**Hand-over after the visit: concealed cabinet hinge**

The customer builds flat-front kitchen and office cabinets and wants a low-priced hinge that cannot be seen with the door shut. Volume is 3 million a year. Price decides the order, but the hinge must not feel loose.

**What it fits (their drilling is fixed)**
- Door: blind bore 35 mm across and 12 mm deep, its rim 3 to 5 mm from the door's edge. Two screw holes 48 mm apart, 6 mm behind the bore's centre, away from that edge.
- Cabinet side, 18 mm thick: two holes 32 mm apart, 37 mm behind the front edge.
- Nothing may reach further back than 70 mm from the front edge, where drawer fittings start.

**What it must do**
- Carry doors 16 to 18 mm thick, 400 mm wide and up to 6 kg, on two hinges at least 350 mm apart.
- Let the shut door cover at least 14 mm of the side.
- Open at least 95° without the door touching the cabinet.
- Survive a 30 N push on the free edge of a fully open door.
- Pull the door shut over the last 10° and hold it. A half-open door stays where it is left.
- Let one fitter hang the door with all wood screws already driven.
- Adjust at least 1.5 mm either way in height, depth and sideways, using a No. 2 cross-recess or flat screwdriver.
- Last 40,000 cycles in kitchen steam, without maintenance.

**Our means**
We have presses, moulding, die casting, turning, wire forming, cold heading, heat treatment, plating and automatic assembly. Suppliers cover fasteners, dampers, strip, wire and plastics.

The designer's answer:

**Loads the door puts on one hinge**

1. **Three cases size the parts.**
   - Weight: 6 kg × 9.81 / 2 = 29.4 N along the pivots, taken as 30 N.
   - Tipping: 59 N × 200 mm / 350 mm = 34 N, a pull on the upper hinge and a push on the lower. I use 35 N.
   - Push on the open door: 30 N × 0.4 m / 2 = 6 N m on each opening stop. This is the hardest case.

**Getting an overlapping door round the cabinet's edge**

2. **Four pivots, not one.** A single hidden pin inside the cabinet drives the overlapping edge inward. With 18 mm of overlap and a 2.8 mm gap, the door jams after about 9° (tan⁻¹ 2.8/18). Two links move the door out as it turns. A chain with more links would open wider, but 95° does not pay for the extra pins.

3. **Link lengths.** The outer link is 19.6 mm between pivots and the inner 17.2 mm. The pivots stand 11.5 mm apart on the arm and 5.5 mm apart in the cup. The shut door stands 2.8 mm off the cabinet and overlaps it by 13.1 mm plus the bore's edge distance. I stop the door at 110°. There the front corner of an 18 mm door, bored 5 mm from its edge, is still about 0.3 mm ahead of the cabinet.

**Folding everything into a 35 mm bore**

4. **Cup.** A trough in 0.8 mm steel, 11.3 mm deep, takes the folded links and the arm's nose. Its throat narrows to 12.7 mm to guide the 12.5 mm outer link. A floor window gives the link's tip room. Round wings cover the bore, sunk to 0.5 mm above the door so that they pass the cabinet's edge.

5. **Two J-shaped wires, not a through pin.** With the door shut, the inner link's neck lies across the outer link's axis, so a through pin would cut the neck. Each wire has a short stub for one side of the outer link and a long leg across the cup. The stubs end 8.6 mm apart and the 7.2 mm inner link passes between them. One long leg is the inner link's pivot.

6. **Inner link from six plates.** It arches over the strip of door between bore and edge. At the stop it takes 6000 N mm / 9.4 mm = 640 N, where 9.4 mm is the distance from the front rivet to its line of push. One 7.2 mm blank would need a 2.6 mm hole punched through almost three times its own diameter. Six 1.2 mm plates are easy to punch. Half-sheared pegs key them and a pressed bush joins them. The arch's thinnest section sees about 400 MPa, too much for soft DC01, so the plates are case hardened.

7. **Outer link.** A 1.2 mm channel, also case hardened. Lands on its two sides meet two coined flats on the cup's front wall at 110°. The stop therefore needs no extra piece.

**Shutting by itself, yet staying open**

8. **Spring on a cam.** A spring fixed to arm and link would push the door shut through the whole swing. A separate catch is one more thing to fit. I put a double torsion spring in the arm, with its bar riding on the inner link's edge. Over most of the swing that edge is an arc about the rivet, so the spring has no lever. Near shut, the bar runs over a nose and turns the link closed.

9. **Spring size.** 1.4 mm wire, 6.4 mm mean coil diameter, wound 36° on the arc. Each coil gives about 315 N mm. At a lever of 8.5 mm, two coils press with 2 × 315 / 8.5 = 74 N. I estimate 0.3 N m holding the door shut, and 0.2 N m with all play taken up; both need testing.

**Hanging and aligning with one screwdriver**

10. **Slide-on arm.** An arm screwed through into the cabinet makes the fitter hold the door while driving. A snap-on lever adds pieces and a spring. Here the plate has a slot open to the front and the arm a fork open to the rear. The arm slides on under a loosened M4 screw, which then clamps it.

11. **Three adjustments, 2 mm nominal each way.**
   - Depth: the fork slides under the clamp screw, and serrations resist slip.
   - Sideways: an M7 screw lifts or lowers the arm, which rocks on the plate's crowned rear deck. Its foot is caught under the plate, so it pushes and pulls.
   - Height: the plate moves on slotted holes.

12. **Arm and plate.** The arm is a 1 mm channel, 16 mm wide, ending 60 mm behind the cabinet's edge. The plate is 1.2 mm thick, with a 13.8 mm spine that guides the arm's 14 mm inside width. Both threads run in flanged collars, since the bare sheet would hold less than two turns.

**Making it at 3 million a year**

Nothing is cut from solid; strip and wire suit this volume.

- Cup, arm, plate, outer link: DC01, blanked, formed and pierced. This asks for one thickness per piece, rounded corners and sloped emboss walls.
- Inner link plates: DC01 from a progressive die, which asks for a flat shape.
- Bush, spring pin, both adjusting screws: C10C, cold headed. Threads and the overlay screw's neck are rolled.
- Rivets: 23MnB4, headed, left soft enough to spread.
- Cup wires: 16MnCr5, bent and case hardened, with a soft tip for spreading.
- Spring: coiled spring steel, phosphated and oiled.
- Every other piece we make is nickel plated before assembly, so running fits allow for the coating.
- Bought: four 4 × 16 mm countersunk wood screws.

**Order of assembly**

1. Lay the spring in the arm, insert its pin and spread the tail.
2. Press the bush through the six plates.
3. Put the stack in the arm against the spring and insert the rear rivet.
4. Add the outer link and front rivet. Spread both tails, leaving the links free.
5. Bring the cup over the links, insert a wire from each side and spread the tips. Grease pivots and cam.
6. Drive the overlay screw into the arm from below.
7. Start the clamp screw in the plate.
8. At the cabinet, screw on cup and plate, slide the arm on, clamp and adjust.

**Check against the brief**

- Door drilling: met. The cup is 34.9 mm across and 11.3 mm deep, with holes 48 mm apart and 6 mm back.
- Cabinet drilling: met, 32 mm apart and 37 mm back.
- Reach: met, 62 mm with the arm fully in.
- Cover: met in the middle setting, 16.1 mm at the smallest edge distance. With the sideways adjustment used up it falls to about 14.1 mm, and pin play can take it just under 14. That end is a miss: the sideways travel must be limited to about 1.7 mm, which leaves 14.4 mm. At 5 mm edge distance the door overhangs an 18 mm side by 0.1 mm until adjusted.
- Opening: met, 110° at middle depth. With the depth fully in, the thickest door touches earlier, but after 95°, where its corner is still 3.6 − 2 = 1.6 mm ahead of the cabinet.
- 6 kg door: to be tested. I estimate that the root of the arm's ears starts to yield near 38 N against 30 N, a thin margin. Before release this root must be worked out with the 35 N pull acting too, and the ears made deeper or thicker if it yields.
- 30 N push: to be tested. The cup wires should begin to yield near 8 N m against 6. The cup relies on a sound bore round it.
- Self-closing: to be tested. I expect it from 13° or more.
- Staying half open: met by the cam's arc, which gives the spring no lever from about 22° to the stop at 110°.
- One-person hanging: met by the slide-on arm.
- Adjustment: met in each direction alone. Pin play leaves about 1.7 mm of sure inward depth. Full overlay and full inward depth cannot be used together.
- Screwdriver: met with a No. 2 bit, provided the wood screws are bought with that recess. The clamp and overlay screws also take a flat blade; the wood screws, loosened for height, do not.
- 40,000 cycles and steam: to be tested. The spring has only phosphate and oil, poor cover against steam; it needs a zinc-flake coat, or stainless wire with its force worked out afresh.
- Hidden when shut: met, since everything sits behind the door or in its bore.
- Not feeling loose: to be tested. Along the pivots there is 0.2 mm of total play at each of three fits: link in cup, link in arm, arm on plate.
- Price: not costed. That stays open until the pieces are costed and the buyer has named a target. Strong links, a long arm and a stout spring use more steel than the lightest possible hinge.

design.py (build123d, millimetres) builds the pieces and their assembly, and ends with product, the parts list, where each made piece names the folder of its shop programs. Its other words: bodies: what moves as one, the first standing still; joins: how the copies of a body hold; joints: a tree, each at 0 in the pose drawn; after: joints that move first; holds_by: the pair that keeps a setting, or hand, or load; stops: copies that meet at the end of a range; loops: pins that close a linkage; springs: their two ends; order: each copy with the way it comes from, and how far; show: about six seconds of the product at work; stands: false if it is held, hung or bolted down; mounted: what a wall, door or bench holds; comes_out: pulls right out; along: threaded on before the wire is fixed; hosted: borne by the machine named in part_of; part_of: the larger machine; carries: the load of its use; yearly: how many are made in a year; spec: the ratings, loads, sizes and flows of such a product; turn: leaves its place by turning.

FILE: design.py
"""Concealed cabinet hinge: 35 mm cup, full overlay, slide-on, self-closing, opens 110 degrees.

Doors up to 18 mm, with up to 5 mm between bore and edge, open fully. Shut, the door stands 2.8 mm
off the cabinet's edge, and overlays it by 13 mm plus that distance.

Arm and plate: x runs back from the cabinet's front edge, y along the pivots, z off the cabinet's side.
Cup: origin at the middle of the bore in the door's back, x toward the door's edge.
"""
from functools import cache
from math import acos, atan2, cos, degrees, dist, hypot, radians, sin, tan

from build123d import *


# Linkage: both links and the cup's wires are case hardened; the opening stop bears 6 N m, or 30 N at the edge of a 400 mm door on two hinges
OPENING, FULL_OPENING, OVER_CLOSING = 90, 110, -3.5
FRONT_PIVOT, REAR_PIVOT = (-6, 15.8), (2, 7.5)  # x, z on the arm
STUB_PIVOT, WIRE_SPAN = (8, -6), 5.5  # x, z in the cup
PIVOT_LEG_ANGLE, ANCHOR_LEG_ANGLE = 37, -25  # from the stubs to the wires' long legs
OUTER_L, INNER_L = 19.6, 17.2  # between pivots
PIN_D, PIN_HOLE = 2.5, 2.6
BEND_R, TIGHT_R = 0.7, 0.2  # inside radii of the pressings, as formed and as restruck
COLLAR_MOUTH = 1.2  # radius into the tapped collars, whose walls thin as they are flanged
ADJUST = 2  # either way, in depth, height and overlay

# Cup: fits the 35 mm hinge bore with the 48/6 screw pattern
BORE_D, CUP_PITCH, CUP_SCREW_X = 35, 48, -6
CUP_T, CUP_DEPTH, FLANGE_H = 0.8, 11.3, 2.7
FLANGE_X, FLANGE_W, FLANGE_L, FLANGE_R, SKIRT_ANGLE, SKIRT_FOOT = -10, 21, 63, 4.5, 70, 0.4
COVER_D, COVER_Z, JOGGLE_X = 34.9, 0.5, (2, 4)  # the wings that cover the bore are sunk in it, clear of the cabinet's edge
TROUGH_R, TROUGH_BACK, TROUGH_W, THROAT_W, SHOULDER_X, THROAT_X = 16.6, -15.8, 24.6, 12.7, -0.5, 4.5
TROUGH_CORNER, FLOOR_R, MOUTH_R = 1.8, 0.8, 0.5
FLOOR_WINDOW_X, FLOOR_WINDOW_W = (4.8, 11.3), 12
NOTCH_W, NOTCH_Z = 8.4, -2  # in the front wall, for the inner link
SEAT_D, SEAT_HOLE, SEAT_ANGLE = 7.7, 4.3, 54  # for countersunk 4 mm wood screws
SEAT_DEPTH = FLANGE_H - CUP_T  # the seats stand on the door

# Arm
ARM_T, ARM_W, ARM_END, EAR_R = 1, 16, 60, 3
ARM_NOSE, ARM_SLOPE, ARM_WAIST = 3.4, 6, 2  # side view: the back's height over the front rivet, and its fall
BACK_START, RELIEF_END, BACK_TIP_W = -4, -2, 11.8
WINDOW_X, WINDOW_W = (30, 42), 8
OVERLAY_X, OVERLAY_D, OVERLAY_PITCH, COLLAR_D, COLLAR_H = 22, 7, 0.75, 8, 1.6  # M7
CLAMP_X, CLAMP_D, CLAMP_PITCH = 50.5, 4, 0.7  # M4
FORK_W, FORK_SEAT_L, FORK_SEAT_W, FORK_SEAT_ANGLE = 4.4, 11.6, 7.3, 55
TEETH, TOOTH_PITCH, TOOTH_DEPTH = 13, 0.8, 0.15

# Mounting plate: fits the 32 mm system, whose holes stand 37 mm behind the cabinet's edge
PLATE_T, PLATE_X, PLATE_PITCH = 1.2, 37, 32
BASE_FRONT, BASE_BACK, BASE_W = 15, 56, 20
WING_W, WING_L, WING_R = 19, 50.5, 4
PAD_W, PAD_L, PAD_R, PAD_FLARE, PAD_ANGLE, PAD_H = 17, 49.5, 3.6, 6, 65, 2.8
SLOT_W, SLOT_SEAT_W = 5, 7.7
SLOT_SEAT_DEPTH = PAD_H - PLATE_T  # the seats stand on the cabinet's side
INDEX_L, INDEX_W, INDEX_DEPTH = 12.4, 0.4, 0.15
SPINE_W, FRONT_DECK, REAR_DECK, ROOT_R = 13.8, 8, 11, 0.5
RAMP_X, RAMP_R = (42.5, 45), 2.5
CROWN_R, DECK_COLLAR_D, DECK_COLLAR_H = 60, 5, 1.1  # the arm rocks on the crowned rear deck
FOOT_SLOT_W, LEAD_FLARE, LEAD_L, LEAD_H = 5.5, 1, 4.5, 0.3  # the slot's mouth is flared, and coined to a wedge
CENTRE_X, CENTRE_SEAT, CENTRE_DEPTH, CENTRE_HOLE = 34.5, 6.4, 0.8, 3.6

# Outer link: origin on the stubs, x toward the front rivet
OUTER_T, OUTER_TIP, OUTER_TOP, KNUCKLE_R, HUMP_ANGLE, HUMP_R = 1.2, 1, 4.6, 4, 4, 60  # its back falls from a hump to the knuckle
OUTER_NARROW, OUTER_WIDE, FLARE_X, FLARE_R = 12.5, 13.8, (11, 15), 10
LIP_W, LIP_END, LIP_RELIEF = 10, 28, 1
OUTER_EAR_R, WAIST_Z, WAIST_X = 2.7, 1.9, (4, 6.8)  # the waist passes the cup's wire
STOP_Z, STOP_X = 0.85, (8, 11)  # the lands that meet two coined flats on the cup's rim at full opening
GROOVE_X, GROOVE_Y, GROOVE_DEPTH = (4, 15.5), 2.6, 0.35

# Inner link: a stack of plates, keyed by half-sheared pegs and pressed on a bush. Origin on the cup's wire, x toward the rear rivet
INNER_T, INNER_PLATES, EYE_R, HUB_R = 1.2, 6, 2.7, 3.5
ARCH_BACK, ARCH_BELLY = [(1.6, 5.3), (4.9, 7.9), (11.5, 7.9)], [(3.8, 3.9), (10.3, 5)]  # over the door's edge
CAM_R, NOSE_R, NOSE_ANGLE, NOSE_TURN = 6.5, 1.2, 53, 85  # the cam: a dwell about the rivet, a nose and a flank
PEGS, PEG_D, PEG_H = [(5.8, 6.1), (13.8, 4.6)], 1.6, 0.6
BUSH_D, BUSH_GRIP, BUSH_L, BUSH_HEAD, BUSH_PILOT = 4, 0.05, 13.8, 5, 3.9  # the knurled bush holds the stack centred, and spans the rivet

# Spring: two coils on a pin, joined by a bar that rides on the greased cam. It is wound by SPRING_PRELOAD degrees on the dwell,
# where the door stays as it is left, and by 29 on the nose, where it holds the door shut with 0.3 N m
SPRING_WIRE, COIL_D, COIL_PITCH, COIL_TURNS, SPRING_PRELOAD = 1.4, 6.4, 1.5, 3, 36
COIL_X, FIXED_LEG, WORKING_LEG, BAR_R = 10, 8, 8.5, 2.2
SPRING_PIN_D, SPRING_PIN_HOLE, SPRING_PIN_HEAD = 4.5, 4.6, 5.2  # countersunk flush

# Rivets, wires and screws
HEAD_D, HEAD_H, TAIL_D, TAIL_H, EDGE_R = 3.8, 0.8, 3.4, 0.5, 0.35
POINT = 0.3  # the chamfer that leads a pin in
STUB_END, BOW_Y = 4.3, 7.2  # the inner link passes between the stubs
OVERLAY_L, GROOVE_D, GROOVE_PLAY, FOOT_D, FOOT_H, FOOT_LEAD = 8.5, 5.3, 0.15, 8, 1.4, 0.4
CLAMP_HEAD_D, CLAMP_HEAD_H, CLAMP_HEAD_R, DRIVER_SLOT = 7.2, 2.6, 1.2, (1, 1)
CLAMP_L, WOOD_D, WOOD_L = 6, 4, 16
# Cross recesses: span, width and depth of the wings, and corners (r, depth) of the cone
RECESS = (4.4, 1, 1.9, [(1.45, 0), (1.25, 1.9), (0, 2.5)])  # takes a No. 2 bit of ISO 4757 to full depth; straight wings
WOOD_RECESS = (4.8, 1.1, 1.2, [(1.6, 0), (0.5, 2.8), (0, 2.8)])

UP, DOWN = (Align.CENTER, Align.CENTER, Align.MIN), (Align.CENTER, Align.CENTER, Align.MAX)


def polar(start, length, angle):
    return start[0] + length * cos(radians(angle)), start[1] + length * sin(radians(angle))


def heading(a, b):
    return degrees(atan2(b[1] - a[1], b[0] - a[0]))


def apex(a, from_a, b, from_b):
    """The point at these distances from a and b, on the right of the way from a to b."""
    base = dist(a, b)
    return polar(a, from_a, heading(a, b) - degrees(acos((from_a**2 + base**2 - from_b**2) / (2 * from_a * base))))


def linkage(opening):
    """The cup's two pivots (x, z) with the door so many degrees open."""
    way = PIVOT_LEG_ANGLE + opening - 90
    stub = apex(FRONT_PIVOT, OUTER_L, polar(REAR_PIVOT, -WIRE_SPAN, way), INNER_L)
    return stub, polar(stub, WIRE_SPAN, way)


def arm_top(x):
    return FRONT_PIVOT[1] + ARM_NOSE - (x - FRONT_PIVOT[0]) * tan(radians(ARM_SLOPE))


def both_sides(half):
    """Corners (x, y, ...) of an outline that is symmetric about y = 0."""
    return [(x, -y, *rest) for x, y, *rest in half] + half[::-1]


STUB, EYE = linkage(OPENING)
OUTER_ANGLE, INNER_ANGLE = heading(STUB, FRONT_PIVOT), heading(EYE, REAR_PIVOT)
WIRE_HOLES = [STUB_PIVOT] + [polar(STUB_PIVOT, WIRE_SPAN, a) for a in (PIVOT_LEG_ANGLE, ANCHOR_LEG_ANGLE)]
CUP_SCREWS = [(CUP_SCREW_X, side * CUP_PITCH / 2) for side in (1, -1)]
PLATE_SCREWS = [(PLATE_X, side * PLATE_PITCH / 2) for side in (1, -1)]
FORK_SEAT = REAR_DECK + ARM_T
THROAT_OUT = THROAT_W / 2 + CUP_T
STOP_ANGLE = heading(linkage(FULL_OPENING)[0], FRONT_PIVOT) + 90 - FULL_OPENING  # of the outer link in the cup
STACK_W = INNER_PLATES * INNER_T
COIL = (COIL_X, arm_top(COIL_X) - (ARM_T + (COIL_D + SPRING_WIRE) / 2) / cos(radians(ARM_SLOPE)))  # the fixed legs lie under the arm's back
BAR = apex(COIL, hypot(WORKING_LEG, COIL_D / 2), REAR_PIVOT, CAM_R + SPRING_WIRE / 2)
COIL_WRAP = 360 * COIL_TURNS + 450 - ARM_SLOPE - heading(COIL, BAR) - degrees(atan2(WORKING_LEG, COIL_D / 2))
COIL_L = COIL_PITCH * COIL_WRAP / 360
BAR_L = 2 * (COIL_L - BAR_R) + COIL_PITCH

# Punched windows, as corners (x, y, radius); the notch as (y, z, radius)
FLOOR_WINDOW = both_sides([(x, FLOOR_WINDOW_W / 2, 1) for x in FLOOR_WINDOW_X])
WINDOW = both_sides([(x, WINDOW_W / 2, 0.8) for x in WINDOW_X])
NOTCH = [(y, z, r) for z, y, r in both_sides([(2, NOTCH_W / 2, 0), (NOTCH_Z, NOTCH_W / 2, 0.6)])]


def outline(corners):
    with BuildSketch() as sketch:
        Polygon(*[c[:2] for c in corners], align=None)
        for x, y, radius in corners:
            if radius:
                fillet(sketch.vertices().sort_by_distance((x, y))[0], radius)
    return sketch.sketch


def frame(point, angle=0):
    return Pos(point[0], 0, point[1]) * Rot(0, -angle, 0)


def downward(z):
    return Plane((0, 0, z), x_dir=(1, 0, 0), z_dir=(0, 0, -1))


def level(edges, z):
    return edges.filter_by(Plane.XY).filter_by_position(Axis.Z, z - 0.01, z + 0.01)


# A pressing is the sheet between two forms: <piece>_form(0) fills the room under its upper face,
# and <piece>_form(t) the room under its lower face. o is that depth in the sheet.
def embossed(form, plan, z, height, angle, t, o):
    """The form with a boss (height > 0) or a dimple on its flat at z; plan is the outline on that flat."""
    way, radius = (1, BEND_R) if height > 0 else (-1, TIGHT_R)
    with BuildPart() as part:
        add(form)
        with BuildSketch(Plane.XY.offset(z - o)):
            add(plan)
            if o:
                offset(amount=-way * o * tan(radians(angle / 2)))
        extrude(amount=height, mode=Mode.ADD if height > 0 else Mode.SUBTRACT)
        walls = part.faces(Select.LAST).filter_by(Plane.XY, reverse=True)
        draft(walls, Plane.XY.offset(z - o), 90 - angle)
        rims = part.edges(Select.LAST)
        fillet(level(rims, z - o + max(height, 0)), radius + t - o)
        if height > 0:
            fillet(level(rims, z - o), radius + o)
    return part.part


def collared(form, x, core, outside, bottom, o):
    """The form with a hole flanged down to a collar, whose bore is a tap's core."""
    with BuildPart() as part:
        add(form)
        with Locations((x, 0, bottom)):
            Cylinder((outside if o else core) / 2, 10, align=UP, mode=Mode.SUBTRACT)
            fillet(part.edges(Select.NEW).sort_by(Axis.Z)[-1], TIGHT_R if o else COLLAR_MOUTH)
            Cylinder(core / 2, 2, align=DOWN, mode=Mode.SUBTRACT)
    return part.part


@cache
def cup_form(o):
    with BuildSketch() as flange, Locations((FLANGE_X, 0)):
        RectangleRounded(FLANGE_W - 2 * SKIRT_FOOT, FLANGE_L - 2 * SKIRT_FOOT, FLANGE_R - SKIRT_FOOT)
    with BuildSketch() as seats, Locations(CUP_SCREWS):
        Circle(SEAT_D / 2)
    with BuildPart() as flat:
        with BuildSketch(Plane.XZ):
            add(outline([(-40, CUP_T - o, 0), (-40, -20, 0), (40, -20, 0), (40, COVER_Z - o, 0), (JOGGLE_X[1], COVER_Z - o, 4), (JOGGLE_X[0], CUP_T - o, 4)]))
        extrude(amount=50, both=True)
    form = embossed(flat.part, flange.sketch, CUP_T, FLANGE_H - CUP_T, SKIRT_ANGLE, CUP_T, o)
    form = embossed(form, seats.sketch, FLANGE_H, -SEAT_DEPTH, SEAT_ANGLE, CUP_T, o)
    with BuildPart() as cup:
        add(form)
        with BuildSketch(Plane.XY.offset(CUP_T - CUP_DEPTH - o)) as trough:
            Polygon(*both_sides([(TROUGH_BACK, TROUGH_W / 2), (SHOULDER_X, TROUGH_W / 2), (THROAT_X, THROAT_W / 2), (BORE_D, THROAT_W / 2)]), align=None)
            Circle(TROUGH_R, mode=Mode.INTERSECT)
            fillet(trough.vertices(), TROUGH_CORNER)
            if o:
                offset(amount=o)
        extrude(amount=20, mode=Mode.SUBTRACT)
        fillet(cup.edges(Select.NEW), MOUTH_R + CUP_T - o)
        fillet(level(cup.edges(), CUP_T - CUP_DEPTH - o), FLOOR_R + o)
        if not o:
            with Locations(frame(STUB_PIVOT, STOP_ANGLE) * Pos(sum(STOP_X) / 2, 0, STOP_Z)):  # coined stop
                Box(STOP_X[1] - STOP_X[0], THROAT_W + 0.2, 2, align=UP, mode=Mode.SUBTRACT)
    return cup.part


def make_cup():
    with BuildPart() as cup:
        add(cup_form(0))
        add(cup_form(CUP_T), mode=Mode.SUBTRACT)
        with BuildSketch() as plan:  # flange and wings
            with Locations((FLANGE_X, 0)):
                RectangleRounded(FLANGE_W, FLANGE_L, FLANGE_R)
            Circle(COVER_D / 2)
            fillet([v for v in plan.vertices() if v.X > 0 and THROAT_W < abs(v.Y) < BORE_D / 2], 1)
            with Locations(CUP_SCREWS):
                Circle(SEAT_HOLE / 2, mode=Mode.SUBTRACT)
            add(outline(FLOOR_WINDOW), mode=Mode.SUBTRACT)
        extrude(amount=20, both=True, mode=Mode.INTERSECT)
        with BuildSketch(Plane.XZ), Locations(WIRE_HOLES):
            Circle(PIN_HOLE / 2)
        extrude(amount=THROAT_OUT + 1, both=True, mode=Mode.SUBTRACT)
        with BuildSketch(Plane.YZ.offset(TROUGH_R)):
            add(outline(NOTCH))
        extrude(amount=2, both=True, mode=Mode.SUBTRACT)
    return cup.part


@cache
def arm_form(o):
    with BuildSketch(Plane.XY.offset(FORK_SEAT - o)) as seat, Locations((CLAMP_X, 0)):
        SlotCenterToCenter(FORK_SEAT_L - FORK_SEAT_W, FORK_SEAT_W + 2 * o * tan(radians(FORK_SEAT_ANGLE / 2)))
    with BuildPart() as arm:
        with BuildSketch(Plane.XZ):
            ends, drop = (-20, ARM_END + 10), o / cos(radians(ARM_SLOPE))
            Polygon(*[(x, -10) for x in ends], *[(x, arm_top(x) - drop) for x in ends[::-1]], align=None)
        extrude(amount=ARM_W / 2 - o, both=True)
        fillet(arm.edges().group_by(SortBy.LENGTH)[-1], BEND_R + ARM_T - o)
        extrude(seat.sketch, 3, taper=FORK_SEAT_ANGLE - 90, mode=Mode.SUBTRACT)
        fillet(level(arm.edges(), FORK_SEAT - o) if o else arm.edges(Select.NEW), ARM_T)
        if not o:
            with BuildPart(mode=Mode.SUBTRACT):  # coined serrations
                with BuildSketch(Plane.XZ), Locations((CLAMP_X, FORK_SEAT)), GridLocations(TOOTH_PITCH, 0, TEETH, 1):
                    Polygon((0, -TOOTH_DEPTH), (2 * TOOTH_DEPTH, 0), (-2 * TOOTH_DEPTH, 0), align=None)
                extrude(amount=FORK_SEAT_W, both=True)
                extrude(offset(seat.sketch, -0.1, mode=Mode.PRIVATE), -1, mode=Mode.INTERSECT)
    return collared(arm.part, OVERLAY_X, OVERLAY_D - OVERLAY_PITCH, COLLAR_D, arm_top(OVERLAY_X) - ARM_T - COLLAR_H, o)


def make_arm():
    (ax, az), (bx, bz), inside = FRONT_PIVOT, REAR_PIVOT, ARM_W / 2 - ARM_T
    with BuildPart() as arm:
        add(arm_form(0))
        add(arm_form(ARM_T), mode=Mode.SUBTRACT)
        with BuildSketch(Plane.XZ) as side:
            waist = [polar(p, ARM_WAIST, heading(FRONT_PIVOT, REAR_PIVOT) - 90) for p in (FRONT_PIVOT, REAR_PIVOT)]
            add(outline([(ax, az + EAR_R, 0), *[(*p, 0) for p in waist], (bx, bz - EAR_R, 0), (ARM_END, bz - EAR_R, 2),
                         (ARM_END, 22, 0), (BACK_START, 22, 0), (BACK_START, az + EAR_R, 0)]))
            with Locations(FRONT_PIVOT, REAR_PIVOT):
                Circle(EAR_R)
            fillet([v for v in side.vertices() if ax < v.X < bx and bz < v.Y < az], 2)
            with Locations(FRONT_PIVOT, REAR_PIVOT):
                Circle(PIN_HOLE / 2, mode=Mode.SUBTRACT)
        extrude(amount=ARM_W, both=True, mode=Mode.INTERSECT)
        with Locations(*[frame(COIL) * Rot(turn, 0, 0) * Pos(0, 0, ARM_W / 2) for turn in (90, -90)]):
            CounterSinkHole(SPRING_PIN_HOLE / 2, SPRING_PIN_HEAD / 2, 2 * ARM_T, 90)
        with BuildSketch():  # open nose, window, thread and fork
            add(outline(both_sides([(ax - 5, inside, 0), (RELIEF_END, inside, 0.5), (RELIEF_END, BACK_TIP_W / 2, 0.5), (BACK_START, BACK_TIP_W / 2, 0.5)])))
            add(outline(WINDOW))
            with Locations((OVERLAY_X, 0)):
                Circle(OVERLAY_D / 2)
            add(outline(both_sides([(CLAMP_X - ADJUST - CLAMP_D / 2, FORK_W / 2, CLAMP_D / 2), (ARM_END, FORK_W / 2, 1), (ARM_END, inside, 0), (ARM_END + 2, inside, 0)])))
        extrude(amount=25, mode=Mode.SUBTRACT)
    return arm.part


def wing_slots(width):
    with BuildSketch() as slots, Locations(PLATE_SCREWS):
        SlotCenterToCenter(2 * ADJUST, width, rotation=90)
    return slots.sketch


@cache
def plate_form(o):
    half = [(PAD_W / 2 + PAD_FLARE + 4, SPINE_W / 2 - 2, 3), (PAD_W / 2, SPINE_W / 2 - 2, PAD_FLARE), (PAD_W / 2, PAD_L / 2, PAD_R)]
    pad = outline(both_sides([(PLATE_X - x, *rest) for x, *rest in half] + [(PLATE_X + x, *rest) for x, *rest in half[::-1]]))
    with BuildSketch() as centre, Locations((CENTRE_X, 0)):
        Circle(CENTRE_SEAT / 2)
    with BuildPart() as flat, Locations((PLATE_X, 0, PLATE_T - o)):
        Box(56, 90, 8 - o, align=DOWN)
    form = embossed(flat.part, pad, PLATE_T, PAD_H - PLATE_T, PAD_ANGLE, PLATE_T, o)
    form = embossed(form, wing_slots(SLOT_SEAT_W), PAD_H, -SLOT_SEAT_DEPTH, SEAT_ANGLE, PLATE_T, o)
    with BuildPart() as spine:
        with BuildSketch(Plane.XZ) as side:
            Polygon((0, -3), (70, -3), (70, REAR_DECK), (RAMP_X[1], REAR_DECK), (RAMP_X[0], FRONT_DECK), (0, FRONT_DECK), align=None)
            with Locations((CLAMP_X, REAR_DECK - CROWN_R)):
                Circle(CROWN_R, mode=Mode.INTERSECT)
            with Locations((0, -3)):
                Rectangle(RAMP_X[0], FRONT_DECK + 3, align=Align.MIN)
            for corner, radius in (((RAMP_X[0], FRONT_DECK), BEND_R), ((RAMP_X[1], REAR_DECK), RAMP_R)):
                fillet(side.vertices().sort_by_distance(corner)[0], radius)
            if o:
                offset(amount=-o)
        extrude(amount=SPINE_W / 2 - o, both=True)
        fillet([e for e in spine.edges().filter_by(Plane.XZ) if e.center().Z > FRONT_DECK - 2], BEND_R + PLATE_T - o)
        with Locations((PLATE_X, 0)):
            Box(56, 90, 40, mode=Mode.INTERSECT)
    with BuildPart() as plate:
        add(form)
        add(spine.part)
        fillet([e for e in plate.edges(Select.NEW) if e.center().Z > PLATE_T - o - 0.01], ROOT_R + o)
        with BuildSketch(Plane.XZ), Locations((BASE_FRONT, FRONT_DECK - o)):  # coined wedge
            Polygon((LEAD_L, 0), (-0.5, 0), (-0.5, LEAD_H if o else -LEAD_H), align=None)
        extrude(amount=FOOT_D / 2 + 0.5, both=True, mode=Mode.ADD if o else Mode.SUBTRACT)
        if not o:
            with BuildSketch(downward(PAD_H)), Locations(PLATE_SCREWS):  # coined index lines
                Rectangle(INDEX_L, INDEX_W)
            extrude(amount=INDEX_DEPTH, taper=45, mode=Mode.SUBTRACT)
    form = embossed(plate.part, centre.sketch, FRONT_DECK, -CENTRE_DEPTH, 45, PLATE_T, o)
    return collared(form, CLAMP_X, CLAMP_D - CLAMP_PITCH, DECK_COLLAR_D, REAR_DECK - PLATE_T - DECK_COLLAR_H, o)

def make_plate():
    front, back = PLATE_X - WING_W / 2, PLATE_X + WING_W / 2
    with BuildPart() as plate:
        add(plate_form(0))
        add(plate_form(PLATE_T), mode=Mode.SUBTRACT)
        with BuildSketch():
            add(outline(both_sides([(BASE_FRONT, BASE_W / 2, 0.5), (front, BASE_W / 2, WING_R), (front, WING_L / 2, WING_R),
                                    (back, WING_L / 2, WING_R), (back, BASE_W / 2, WING_R), (BASE_BACK, BASE_W / 2, 0.5)])))
            add(wing_slots(SLOT_W), mode=Mode.SUBTRACT)
            SlotCenterPoint((BASE_FRONT, 0), (OVERLAY_X + ADJUST, 0), FOOT_SLOT_W, mode=Mode.SUBTRACT)
            Polygon(*both_sides([(BASE_FRONT, FOOT_SLOT_W / 2 + LEAD_FLARE), (BASE_FRONT + LEAD_FLARE, FOOT_SLOT_W / 2)]), align=None, mode=Mode.SUBTRACT)
            for x, d in ((CENTRE_X, CENTRE_HOLE), (CLAMP_X, CLAMP_D)):
                with Locations((x, 0)):
                    Circle(d / 2, mode=Mode.SUBTRACT)
        extrude(amount=20, both=True, mode=Mode.INTERSECT)
    return plate.part


@cache
def outer_link_form(o):
    narrow, wide, top, knuckle = OUTER_NARROW / 2 - o, OUTER_WIDE / 2 - o, OUTER_TOP - o, KNUCKLE_R - o
    corner = (OUTER_L + knuckle, knuckle * tan(radians(45 - HUMP_ANGLE / 2)))
    hump = corner[0] - (top - corner[1]) / tan(radians(HUMP_ANGLE))
    with BuildPart() as link:
        with BuildSketch():
            add(outline(both_sides([(-8, narrow, 0), (FLARE_X[0], narrow, FLARE_R), (FLARE_X[1], wide, FLARE_R), (OUTER_L + 8, wide, 0)])))
        extrude(amount=8, both=True)
        with BuildSketch(Plane.XZ):
            add(outline([(-8, -8, 0), (corner[0], -8, 0), (*corner, knuckle), (hump, top, HUMP_R), (-8, top, 0)]))
        extrude(amount=OUTER_WIDE, both=True, mode=Mode.INTERSECT)
        fillet([e for e in level(link.edges(), top) if abs(e.center().Y) > 1], BEND_R + OUTER_T - o)
        if not o:
            with BuildPart(mode=Mode.SUBTRACT):  # coined grooves
                with BuildLine(Plane.XZ.offset(GROOVE_Y)):
                    FilletPolyline((GROOVE_X[0], top), (hump, top), polar((hump, top), GROOVE_X[1] - hump, -HUMP_ANGLE), radius=HUMP_R)
                with BuildSketch(Plane.YZ.offset(GROOVE_X[0])), Locations((-GROOVE_Y, top)):
                    Polygon((0, -GROOVE_DEPTH), (2 * GROOVE_DEPTH, GROOVE_DEPTH), (-2 * GROOVE_DEPTH, GROOVE_DEPTH), align=None)
                sweep()
                mirror(about=Plane.XZ)
    return link.part


def make_outer_link():
    r, relief = OUTER_EAR_R, (OUTER_WIDE - LIP_W) / 2 - OUTER_T
    stub, rivet = (0, 0), (OUTER_L, 0)
    lip = polar(rivet, 8, LIP_END)
    with BuildPart() as link:
        add(outer_link_form(0))
        add(outer_link_form(OUTER_T), mode=Mode.SUBTRACT)
        with BuildSketch(Plane.XZ):
            add(outline([(OUTER_TIP, 8, 0), (OUTER_TIP, 0, 0), (*polar(stub, r, -25), 0), *[(x, WAIST_Z, 1) for x in WAIST_X], *[(x, STOP_Z, 1) for x in STOP_X],
                         (*polar(rivet, r, 245), 0), (*rivet, 0), (*lip, 0), (lip[0], 8, 0)]))
            with Locations(stub, rivet):
                Circle(r)
                Circle(PIN_HOLE / 2, mode=Mode.SUBTRACT)
        extrude(amount=OUTER_WIDE, both=True, mode=Mode.INTERSECT)
        with BuildSketch(), Locations((OUTER_L - LIP_RELIEF + 4, 0)), GridLocations(0, LIP_W + relief, 1, 2):
            SlotOverall(8, relief)
        extrude(amount=8, both=True, mode=Mode.SUBTRACT)
    return link.part


def inner_link_outline():
    hub = (INNER_L, 0)
    with BuildSketch() as plate:
        with BuildLine():
            eye = CenterArc((0, 0), EYE_R, 135, 210)
            dwell = CenterArc(hub, CAM_R, 90, NOSE_ANGLE - 90)
            nose = JernArc(dwell @ 1, dwell % 1, NOSE_R, -NOSE_TURN)
            flank = Line(nose @ 1, nose @ 1 + (nose % 1) * (CAM_R - HUB_R))
            FilletPolyline(eye @ 0, *ARCH_BACK, dwell @ 0, radius=3)
            belly = FilletPolyline(eye @ 1, *ARCH_BELLY, polar(hub, HUB_R, 210), radius=0.6)
            Line(belly @ 1, flank @ 1)
        make_face()
        with Locations(hub):
            Circle(HUB_R)
        fillet(plate.vertices().sort_by_distance(flank @ 1)[0], 0.6)
    return plate.sketch


def make_inner_link():
    with BuildPart() as plate:
        extrude(inner_link_outline(), INNER_T, dir=(0, 0, 1))
        Hole(PIN_HOLE / 2)
        with Locations((INNER_L, 0)):
            Hole(BUSH_D / 2)
        with Locations(PEGS):
            Cylinder(PEG_D / 2, INNER_T + PEG_H, align=UP)
            Cylinder(PEG_D / 2, PEG_H, align=UP, mode=Mode.SUBTRACT)
    return plate.part


def bush_profile():
    """Corners (r, z) of the bush's outside: head, seat and pilot."""
    seat, end = (BUSH_D + BUSH_GRIP) / 2, STACK_W / 2
    return [(BUSH_HEAD / 2, -BUSH_L / 2), (BUSH_HEAD / 2, -end), (seat, -end), (seat, end), (BUSH_PILOT / 2, end + POINT), (BUSH_PILOT / 2, BUSH_L / 2)]


def make_bush():
    with BuildPart() as bush:
        with BuildSketch(Plane.XZ):
            Polygon((PIN_HOLE / 2, -BUSH_L / 2), *bush_profile(), (PIN_HOLE / 2, BUSH_L / 2), align=None)
        revolve()
    return bush.part


def make_spring():
    """Coiled about z from the middle outward; the fixed legs point along -y."""
    with BuildPart() as spring:
        with BuildLine():
            coil = Helix(COIL_PITCH, COIL_L, COIL_D / 2, center=(0, 0, COIL_PITCH / 2))
        with BuildSketch(Plane(coil @ 0, z_dir=coil % 0)):
            Circle(SPRING_WIRE / 2)
        sweep(is_frenet=True)
        with Locations(Plane(coil @ 0, z_dir=(0, -1, 0))):
            Cylinder(SPRING_WIRE / 2, FIXED_LEG, align=UP)
        way = Vector((coil % 1).X, (coil % 1).Y).normalized()
        corner = coil @ 1 + way * WORKING_LEG
        with BuildLine():
            FilletPolyline(coil @ 1, corner, (corner.X, corner.Y, 0), radius=BAR_R)
        with BuildSketch(Plane(coil @ 1, z_dir=coil % 1)):
            Circle(SPRING_WIRE / 2)
        sweep()
        mirror(about=Plane.XY)
    return spring.part


def make_spring_pin():
    sink = (SPRING_PIN_HEAD - SPRING_PIN_D) / 2
    with BuildPart() as pin:
        with BuildSketch(Plane.XZ):
            Polygon(*both_sides([(0, ARM_W / 2), (SPRING_PIN_HEAD / 2, ARM_W / 2), (SPRING_PIN_D / 2, ARM_W / 2 - sink)]), align=None)
        revolve()
    return pin.part


def spread_tail():
    """The end of a rivet or wire as it is spread, from z = 0 down."""
    with BuildPart() as tail:
        Cylinder(TAIL_D / 2, TAIL_H, align=DOWN)
        fillet(tail.edges().sort_by(Axis.Z)[0], EDGE_R)
    return tail.part


def make_rivet(tail=None):
    with BuildPart() as rivet:
        Cylinder(PIN_D / 2, ARM_W)
        with Locations((0, 0, ARM_W / 2)):
            Cylinder(HEAD_D / 2, HEAD_H, align=UP)
        fillet(rivet.edges().sort_by(Axis.Z)[-1], EDGE_R)
        with Locations((0, 0, -ARM_W / 2)):
            add(tail or spread_tail())
    return rivet.part


def make_cup_wire(tail=None):
    """J-shaped: the stub lies on y, the long leg beside it."""
    with BuildPart() as wire:
        with BuildLine():
            Line((0, STUB_END), (0, BOW_Y))
            CenterArc((WIRE_SPAN / 2, BOW_Y), WIRE_SPAN / 2, 180, -180)
            Line((WIRE_SPAN, BOW_Y), (WIRE_SPAN, -THROAT_OUT))
        with BuildSketch(Plane.XZ.offset(-STUB_END)):
            Circle(PIN_D / 2)
        sweep()
        chamfer(wire.faces().sort_by_distance((0, STUB_END, 0))[0].edges(), POINT)
        with Locations(Pos(WIRE_SPAN, -THROAT_OUT) * Rot(-90, 0, 0)):
            add(tail or spread_tail())
    return wire.part


def cross(span, width):
    quarter = [(span / 2, -width / 2), (span / 2, width / 2), (width, width / 2), (width / 2, width)]
    return [polar((0, 0), dist((0, 0), p), heading((0, 0), p) + turn) for turn in (0, 90, 180, 270) for p in quarter]


def screw(profile, recess, ticks, slot=None):
    """Revolved from corners (r, z, radius) that end on top, with a cross recess there, the ticks of type Z and a slot."""
    span, width, depth, cone = recess
    top = profile[-1][1]
    with BuildPart() as part:
        with BuildSketch(Plane.XZ):
            add(outline([*profile, *[(r, top - z, 0) for r, z in cone]]))
        revolve()
        with BuildSketch(Plane.XY.offset(top)):
            Polygon(*cross(span, width), align=None)
        extrude(amount=-depth, mode=Mode.SUBTRACT)
        with Locations((0, 0, top)):
            with PolarLocations(span / 2 - 0.3, 4, 45):
                Box(1.6, 0.2, ticks, align=DOWN, mode=Mode.SUBTRACT)
            if slot:
                Box(4 * span, *slot, align=DOWN, mode=Mode.SUBTRACT)
    return part.part


def make_overlay_screw():
    """The shoulder stands on z = 0, with groove and foot under it; both are chamfered to find the plate."""
    r, foot, groove = OVERLAY_D / 2, FOOT_D / 2, -PLATE_T - GROOVE_PLAY
    return screw([(0, groove - FOOT_H, 0), (foot, groove - FOOT_H, EDGE_R), (foot, groove - FOOT_LEAD, 0), (foot - FOOT_LEAD, groove, 0), (GROOVE_D / 2, groove, 0),
                  (GROOVE_D / 2, 0, 0), (r - POINT, 0, 0), (r, POINT, 0), (r, OVERLAY_L - 0.5, 0), (r - 0.5, OVERLAY_L, 0)], RECESS, 0.1, DRIVER_SLOT)


def make_clamp_screw():
    r, head = CLAMP_D / 2, CLAMP_HEAD_D / 2
    return screw([(0, -CLAMP_L, 0), (r - 0.5, -CLAMP_L, 0), (r, 0.5 - CLAMP_L, 0), (r, 0, 0), (head, 0, 0), (head, CLAMP_HEAD_H, CLAMP_HEAD_R)], RECESS, 0.1, DRIVER_SLOT)


def make_wood_screw():
    r = WOOD_D / 2
    return screw([(0, -WOOD_L, 0), (0.15, -WOOD_L, 0), (r, 1.2 * WOOD_D - WOOD_L, 0), (r, -r, 0), (WOOD_D, 0, 0)], WOOD_RECESS, 0.2)


def seated(width, t):
    """How far a wood screw's head stands proud of a dimple, on whose rounded mouth it bears."""
    return WOOD_D - width / 2 - (TIGHT_R + t) * (tan(radians(SEAT_ANGLE / 2)) - tan(radians(45 / 2)))


SIDE = Pos(0, 0, FLANGE_L / 2) * Rot(90, 0, 0)  # on the cabinet's side the pivots stand upright
DOOR = SIDE * frame(STUB, OPENING - 90) * frame((-STUB_PIVOT[0], -STUB_PIVOT[1]))
ACROSS = Rot(-90, 0, 0)  # lays a piece's z along the pivots

if __name__ == "__main__":
    link_plate, rivet, wire, wood_screw = make_inner_link(), make_rivet(), make_cup_wire(), make_wood_screw()
    assembly = Compound(children=[
        SIDE * make_plate(),  # Mounting plate-1
        SIDE * make_arm(),  # Arm-1
        SIDE * frame(STUB, OUTER_ANGLE) * make_outer_link(),  # Outer link-1
        *[SIDE * frame(EYE, INNER_ANGLE) * Rot(90, 0, 0) * Pos(0, 0, k * INNER_T - STACK_W / 2) * link_plate for k in range(INNER_PLATES)],  # Inner link
        SIDE * frame(REAR_PIVOT) * Rot(90, 0, 0) * make_bush(),  # Bush-1
        DOOR * make_cup(),  # Cup-1
        SIDE * frame(COIL, 90 - ARM_SLOPE) * ACROSS * make_spring(),  # Spring-1
        SIDE * frame(COIL) * ACROSS * make_spring_pin(),  # Spring pin-1
        *[SIDE * frame(p) * ACROSS * rivet for p in (FRONT_PIVOT, REAR_PIVOT)],  # Rivet
        DOOR * frame(STUB_PIVOT, PIVOT_LEG_ANGLE) * wire,  # Cup wire-1
        DOOR * frame(STUB_PIVOT, ANCHOR_LEG_ANGLE) * Rot(180, 0, 0) * wire,  # Cup wire-2
        SIDE * Pos(OVERLAY_X, 0, FRONT_DECK) * Rot(0, 0, 35) * make_overlay_screw(),  # Overlay screw-1
        SIDE * Pos(CLAMP_X, 0, FORK_SEAT) * Rot(0, 0, 90) * make_clamp_screw(),  # Clamp screw-1
        *[SIDE * Pos(*p, PAD_H + seated(SLOT_SEAT_W, PLATE_T)) * Rot(0, 0, a) * wood_screw for p, a in zip(PLATE_SCREWS, (80, 60))],  # Plate screw
        *[DOOR * Pos(*p, FLANGE_H + seated(SEAT_D, CUP_T)) * Rot(0, 0, a) * wood_screw for p, a in zip(CUP_SCREWS, (5, 20))],  # Door screw
    ])


def at(x, z, y=0):
    return list((SIDE * Pos(x, y, z)).position)


def swing(opening):
    """How far the cup has turned on the outer link."""
    return opening - OPENING - heading(linkage(opening)[0], FRONT_PIVOT) + OUTER_ANGLE


def made(folder, material, finish="nickel", **more):
    return {"folder": folder, "material": material, "finish": finish, **more}


def thread(male, d, pitch, x, top, bottom):
    return [{"male": male, "d": d, "pitch": pitch, "from": [x, 0, top], "to": [x, 0, bottom]}]


SHEET, WIRE, PIVOT_WIRE, CASE_WIRE = "steel DC01", "cold-heading steel C10C", "bolt steel 23MnB4", "case-hardening steel 16MnCr5"
UPRIGHT, OUT, FORWARD = [0, 0, 1], [0, -1, 0], [-1, 0, 0]
TILT = degrees(ADJUST / (CLAMP_X - FRONT_PIVOT[0]))
OVERLAY_TURN = 360 * radians(TILT) * (CLAMP_X - OVERLAY_X) / OVERLAY_PITCH
SHUT, OPEN = swing(OVER_CLOSING), swing(FULL_OPENING)
STACK = [f"Inner link-{k + 1}" for k in range(INNER_PLATES)]

product = {
    "name": "Concealed cabinet hinge",
    "yearly": 3000000,
    "pieces": {
        "Cup": made("cup", SHEET),
        "Arm": made("arm", SHEET, threads=thread(False, OVERLAY_D, OVERLAY_PITCH, OVERLAY_X, arm_top(OVERLAY_X), arm_top(OVERLAY_X) - ARM_T - COLLAR_H)),
        "Mounting plate": made("mounting_plate", SHEET, threads=thread(False, CLAMP_D, CLAMP_PITCH, CLAMP_X, REAR_DECK, REAR_DECK - PLATE_T - DECK_COLLAR_H)),
        "Outer link": made("outer_link", SHEET),
        "Inner link": made("inner_link", SHEET),
        "Bush": made("bush", WIRE),
        "Spring pin": made("spring_pin", WIRE, set=True),
        "Spring": made("spring", "spring steel", "blackened steel", flexible=True),
        "Rivet": made("rivet", PIVOT_WIRE, set=True),
        "Cup wire": made("cup_wire", CASE_WIRE, set=True),
        "Overlay screw": made("overlay_screw", WIRE, threads=thread(True, OVERLAY_D, OVERLAY_PITCH, 0, OVERLAY_L, 0)),
        "Clamp screw": made("clamp_screw", WIRE, threads=thread(True, CLAMP_D, CLAMP_PITCH, 0, -CLAMP_PITCH, -CLAMP_L)),
        "Plate screw": {"bought": "WOOD 4x16", "finish": "zinc steel", "hosted": True},
        "Door screw": {"bought": "WOOD 4x16", "finish": "zinc steel", "hosted": True},
    },
    "bodies": {
        "plate screws": ["Plate screw-1", "Plate screw-2"],
        "plate": ["Mounting plate-1"],
        "clamp screw": ["Clamp screw-1"],
        "arm": ["Arm-1", "Rivet-1", "Rivet-2", "Spring pin-1", "Spring-1"],
        "overlay screw": ["Overlay screw-1"],
        "outer link": ["Outer link-1"],
        "inner link": [*STACK, "Bush-1"],
        "cup": ["Cup-1", "Cup wire-1", "Cup wire-2", "Door screw-1", "Door screw-2"],
    },
    "joins": [*[[pin, "Arm-1", "stake"] for pin in ("Rivet-1", "Rivet-2", "Spring pin-1")], ["Cup wire-1", "Cup-1", "stake"], ["Cup wire-2", "Cup-1", "stake"],
              *[["Bush-1", plate, "press"] for plate in STACK]],
    "joints": [
        {"name": "height", "type": "slide", "on": "plate screws", "moves": "plate", "at": at(PLATE_X, PAD_H), "axis": UPRIGHT,
         "range": [-ADJUST, ADJUST], "holds_by": ["Plate screw-1", "Mounting plate-1"]},  # the plate slides on the cabinet's side
        {"name": "clamp", "type": "screw", "on": "plate", "moves": "clamp screw", "at": at(CLAMP_X, REAR_DECK), "axis": OUT, "pitch": CLAMP_PITCH,
         "range": [0, 360 * CLAMP_L / CLAMP_PITCH], "comes_out": True},
        {"name": "arm", "type": "turn-slide", "on": "plate", "moves": "arm", "at": at(CLAMP_X, REAR_DECK), "axis": FORWARD, "about": UPRIGHT,
         "range": {"slide": [-ADJUST, ADJUST], "turn": [-TILT, TILT]}, "after": {"clamp": 180}, "holds_by": ["Clamp screw-1", "Arm-1"]},
        {"name": "overlay", "type": "screw", "on": "arm", "moves": "overlay screw", "at": at(OVERLAY_X, FRONT_DECK), "axis": OUT, "pitch": OVERLAY_PITCH,
         "range": [-OVERLAY_TURN, OVERLAY_TURN], "after": {"clamp": 180}},
        {"name": "outer link", "type": "hinge", "on": "arm", "moves": "outer link", "at": at(*FRONT_PIVOT), "axis": [0, 0, -1]},
        {"name": "inner link", "type": "hinge", "on": "arm", "moves": "inner link", "at": at(*REAR_PIVOT), "axis": [0, 0, -1]},
        {"name": "door", "type": "hinge", "on": "outer link", "moves": "cup", "at": at(*STUB), "axis": [0, 0, -1],
         "range": [SHUT, OPEN]},  # a fitted door meets the cabinet just before SHUT
    ],
    "loops": [{"between": ["inner link", "cup"], "at": at(*EYE), "axis": UPRIGHT},
              {"between": ["plate", "overlay screw"], "type": "slot", "at": at(OVERLAY_X, FRONT_DECK - PLATE_T / 2), "axis": OUT, "along": FORWARD}],
    "stops": [{"joint": "door", "at": OPEN, "between": ["Outer link-1", "Cup-1"]}, {"joint": "door", "at": SHUT, "between": ["Outer link-1", "Cup-1"]},
              {"joint": "clamp", "at": 0, "between": ["Clamp screw-1", "Arm-1"]},
              *[{"joint": "height", "at": end, "between": ["Plate screw-1", "Mounting plate-1"]} for end in (-ADJUST, ADJUST)]],
    "springs": [{"copy": "Spring-1", "from": ["arm", at(*polar(polar(COIL, COIL_D / 2, 90 - ARM_SLOPE), -FIXED_LEG, -ARM_SLOPE))], "to": ["inner link", at(*BAR)]}],  # the bar slides on the cam
    "order": [
        {"put": ["Mounting plate-1"]},
        {"put": ["Plate screw-1", "Plate screw-2"], "from": OUT, "travel": 20},
        {"group": "hinge", "steps": [
            {"put": ["Arm-1"]},
            {"put": ["Spring-1"], "from": [0, 1, 0], "travel": 15},
            {"put": ["Spring pin-1"], "from": UPRIGHT, "travel": 20},
            {"group": "stack", "steps": [{"put": ["Bush-1"]}, *[{"put": [plate], "from": [0, 0, -1], "travel": 12} for plate in STACK]]},
            {"put": ["@stack"], "from": [0, 1, 0], "travel": 15},
            {"put": ["Rivet-2"], "from": UPRIGHT, "travel": 20},
            {"put": ["Outer link-1"], "from": [-1, -1, 0], "travel": 15},
            {"put": ["Rivet-1"], "from": UPRIGHT, "travel": 20},
            {"put": ["Cup-1"], "from": [0, 1, 0], "travel": 20},
            {"put": ["Cup wire-1"], "from": UPRIGHT, "travel": 25},
            {"put": ["Cup wire-2"], "from": [0, 0, -1], "travel": 25},
            {"put": ["Overlay screw-1"], "from": [0, 1, 0], "travel": 15},
            {"put": ["Door screw-1", "Door screw-2"], "from": OUT, "travel": 20},
        ]},
        {"put": ["@hinge"], "from": FORWARD, "travel": 45},
        {"put": ["Clamp screw-1"], "from": OUT, "travel": 12},  # it waits slack in the plate, and the fork slides under its head
    ],
    "show": [{"move": {"door": swing(0)}, "seconds": 1.6}, {"move": {"door": OPEN}, "seconds": 1.9}, {"move": {"door": 0}, "seconds": 0.5},
             {"move": {"clamp": 180}, "seconds": 0.4}, {"move": {"arm.slide": ADJUST}, "seconds": 0.3}, {"move": {"arm.slide": 0}, "seconds": 0.3},
             {"move": {"overlay": -OVERLAY_TURN}, "seconds": 0.6}, {"move": {"overlay": 0}, "seconds": 0.6}, {"move": {"clamp": 0}, "seconds": 0.4}],
    "carries": [{"on": ["Cup-1"], "newtons": 30}, {"on": ["Cup-1"], "newtons": 35, "way": FORWARD}],  # a 6 kg door on two hinges: weight and tipping pull
    "spec": {"grams": 70, "mates": [["Cup-1", f"holes {CUP_PITCH}"], ["Mounting plate-1", f"holes {PLATE_PITCH}"]]},
    "stands": False,
    "part_of": "cabinet",
    "mounted": ["Mounting plate-1", "Plate screw-1", "Plate screw-2"],  # the door screws hold in the door, which is the load
}
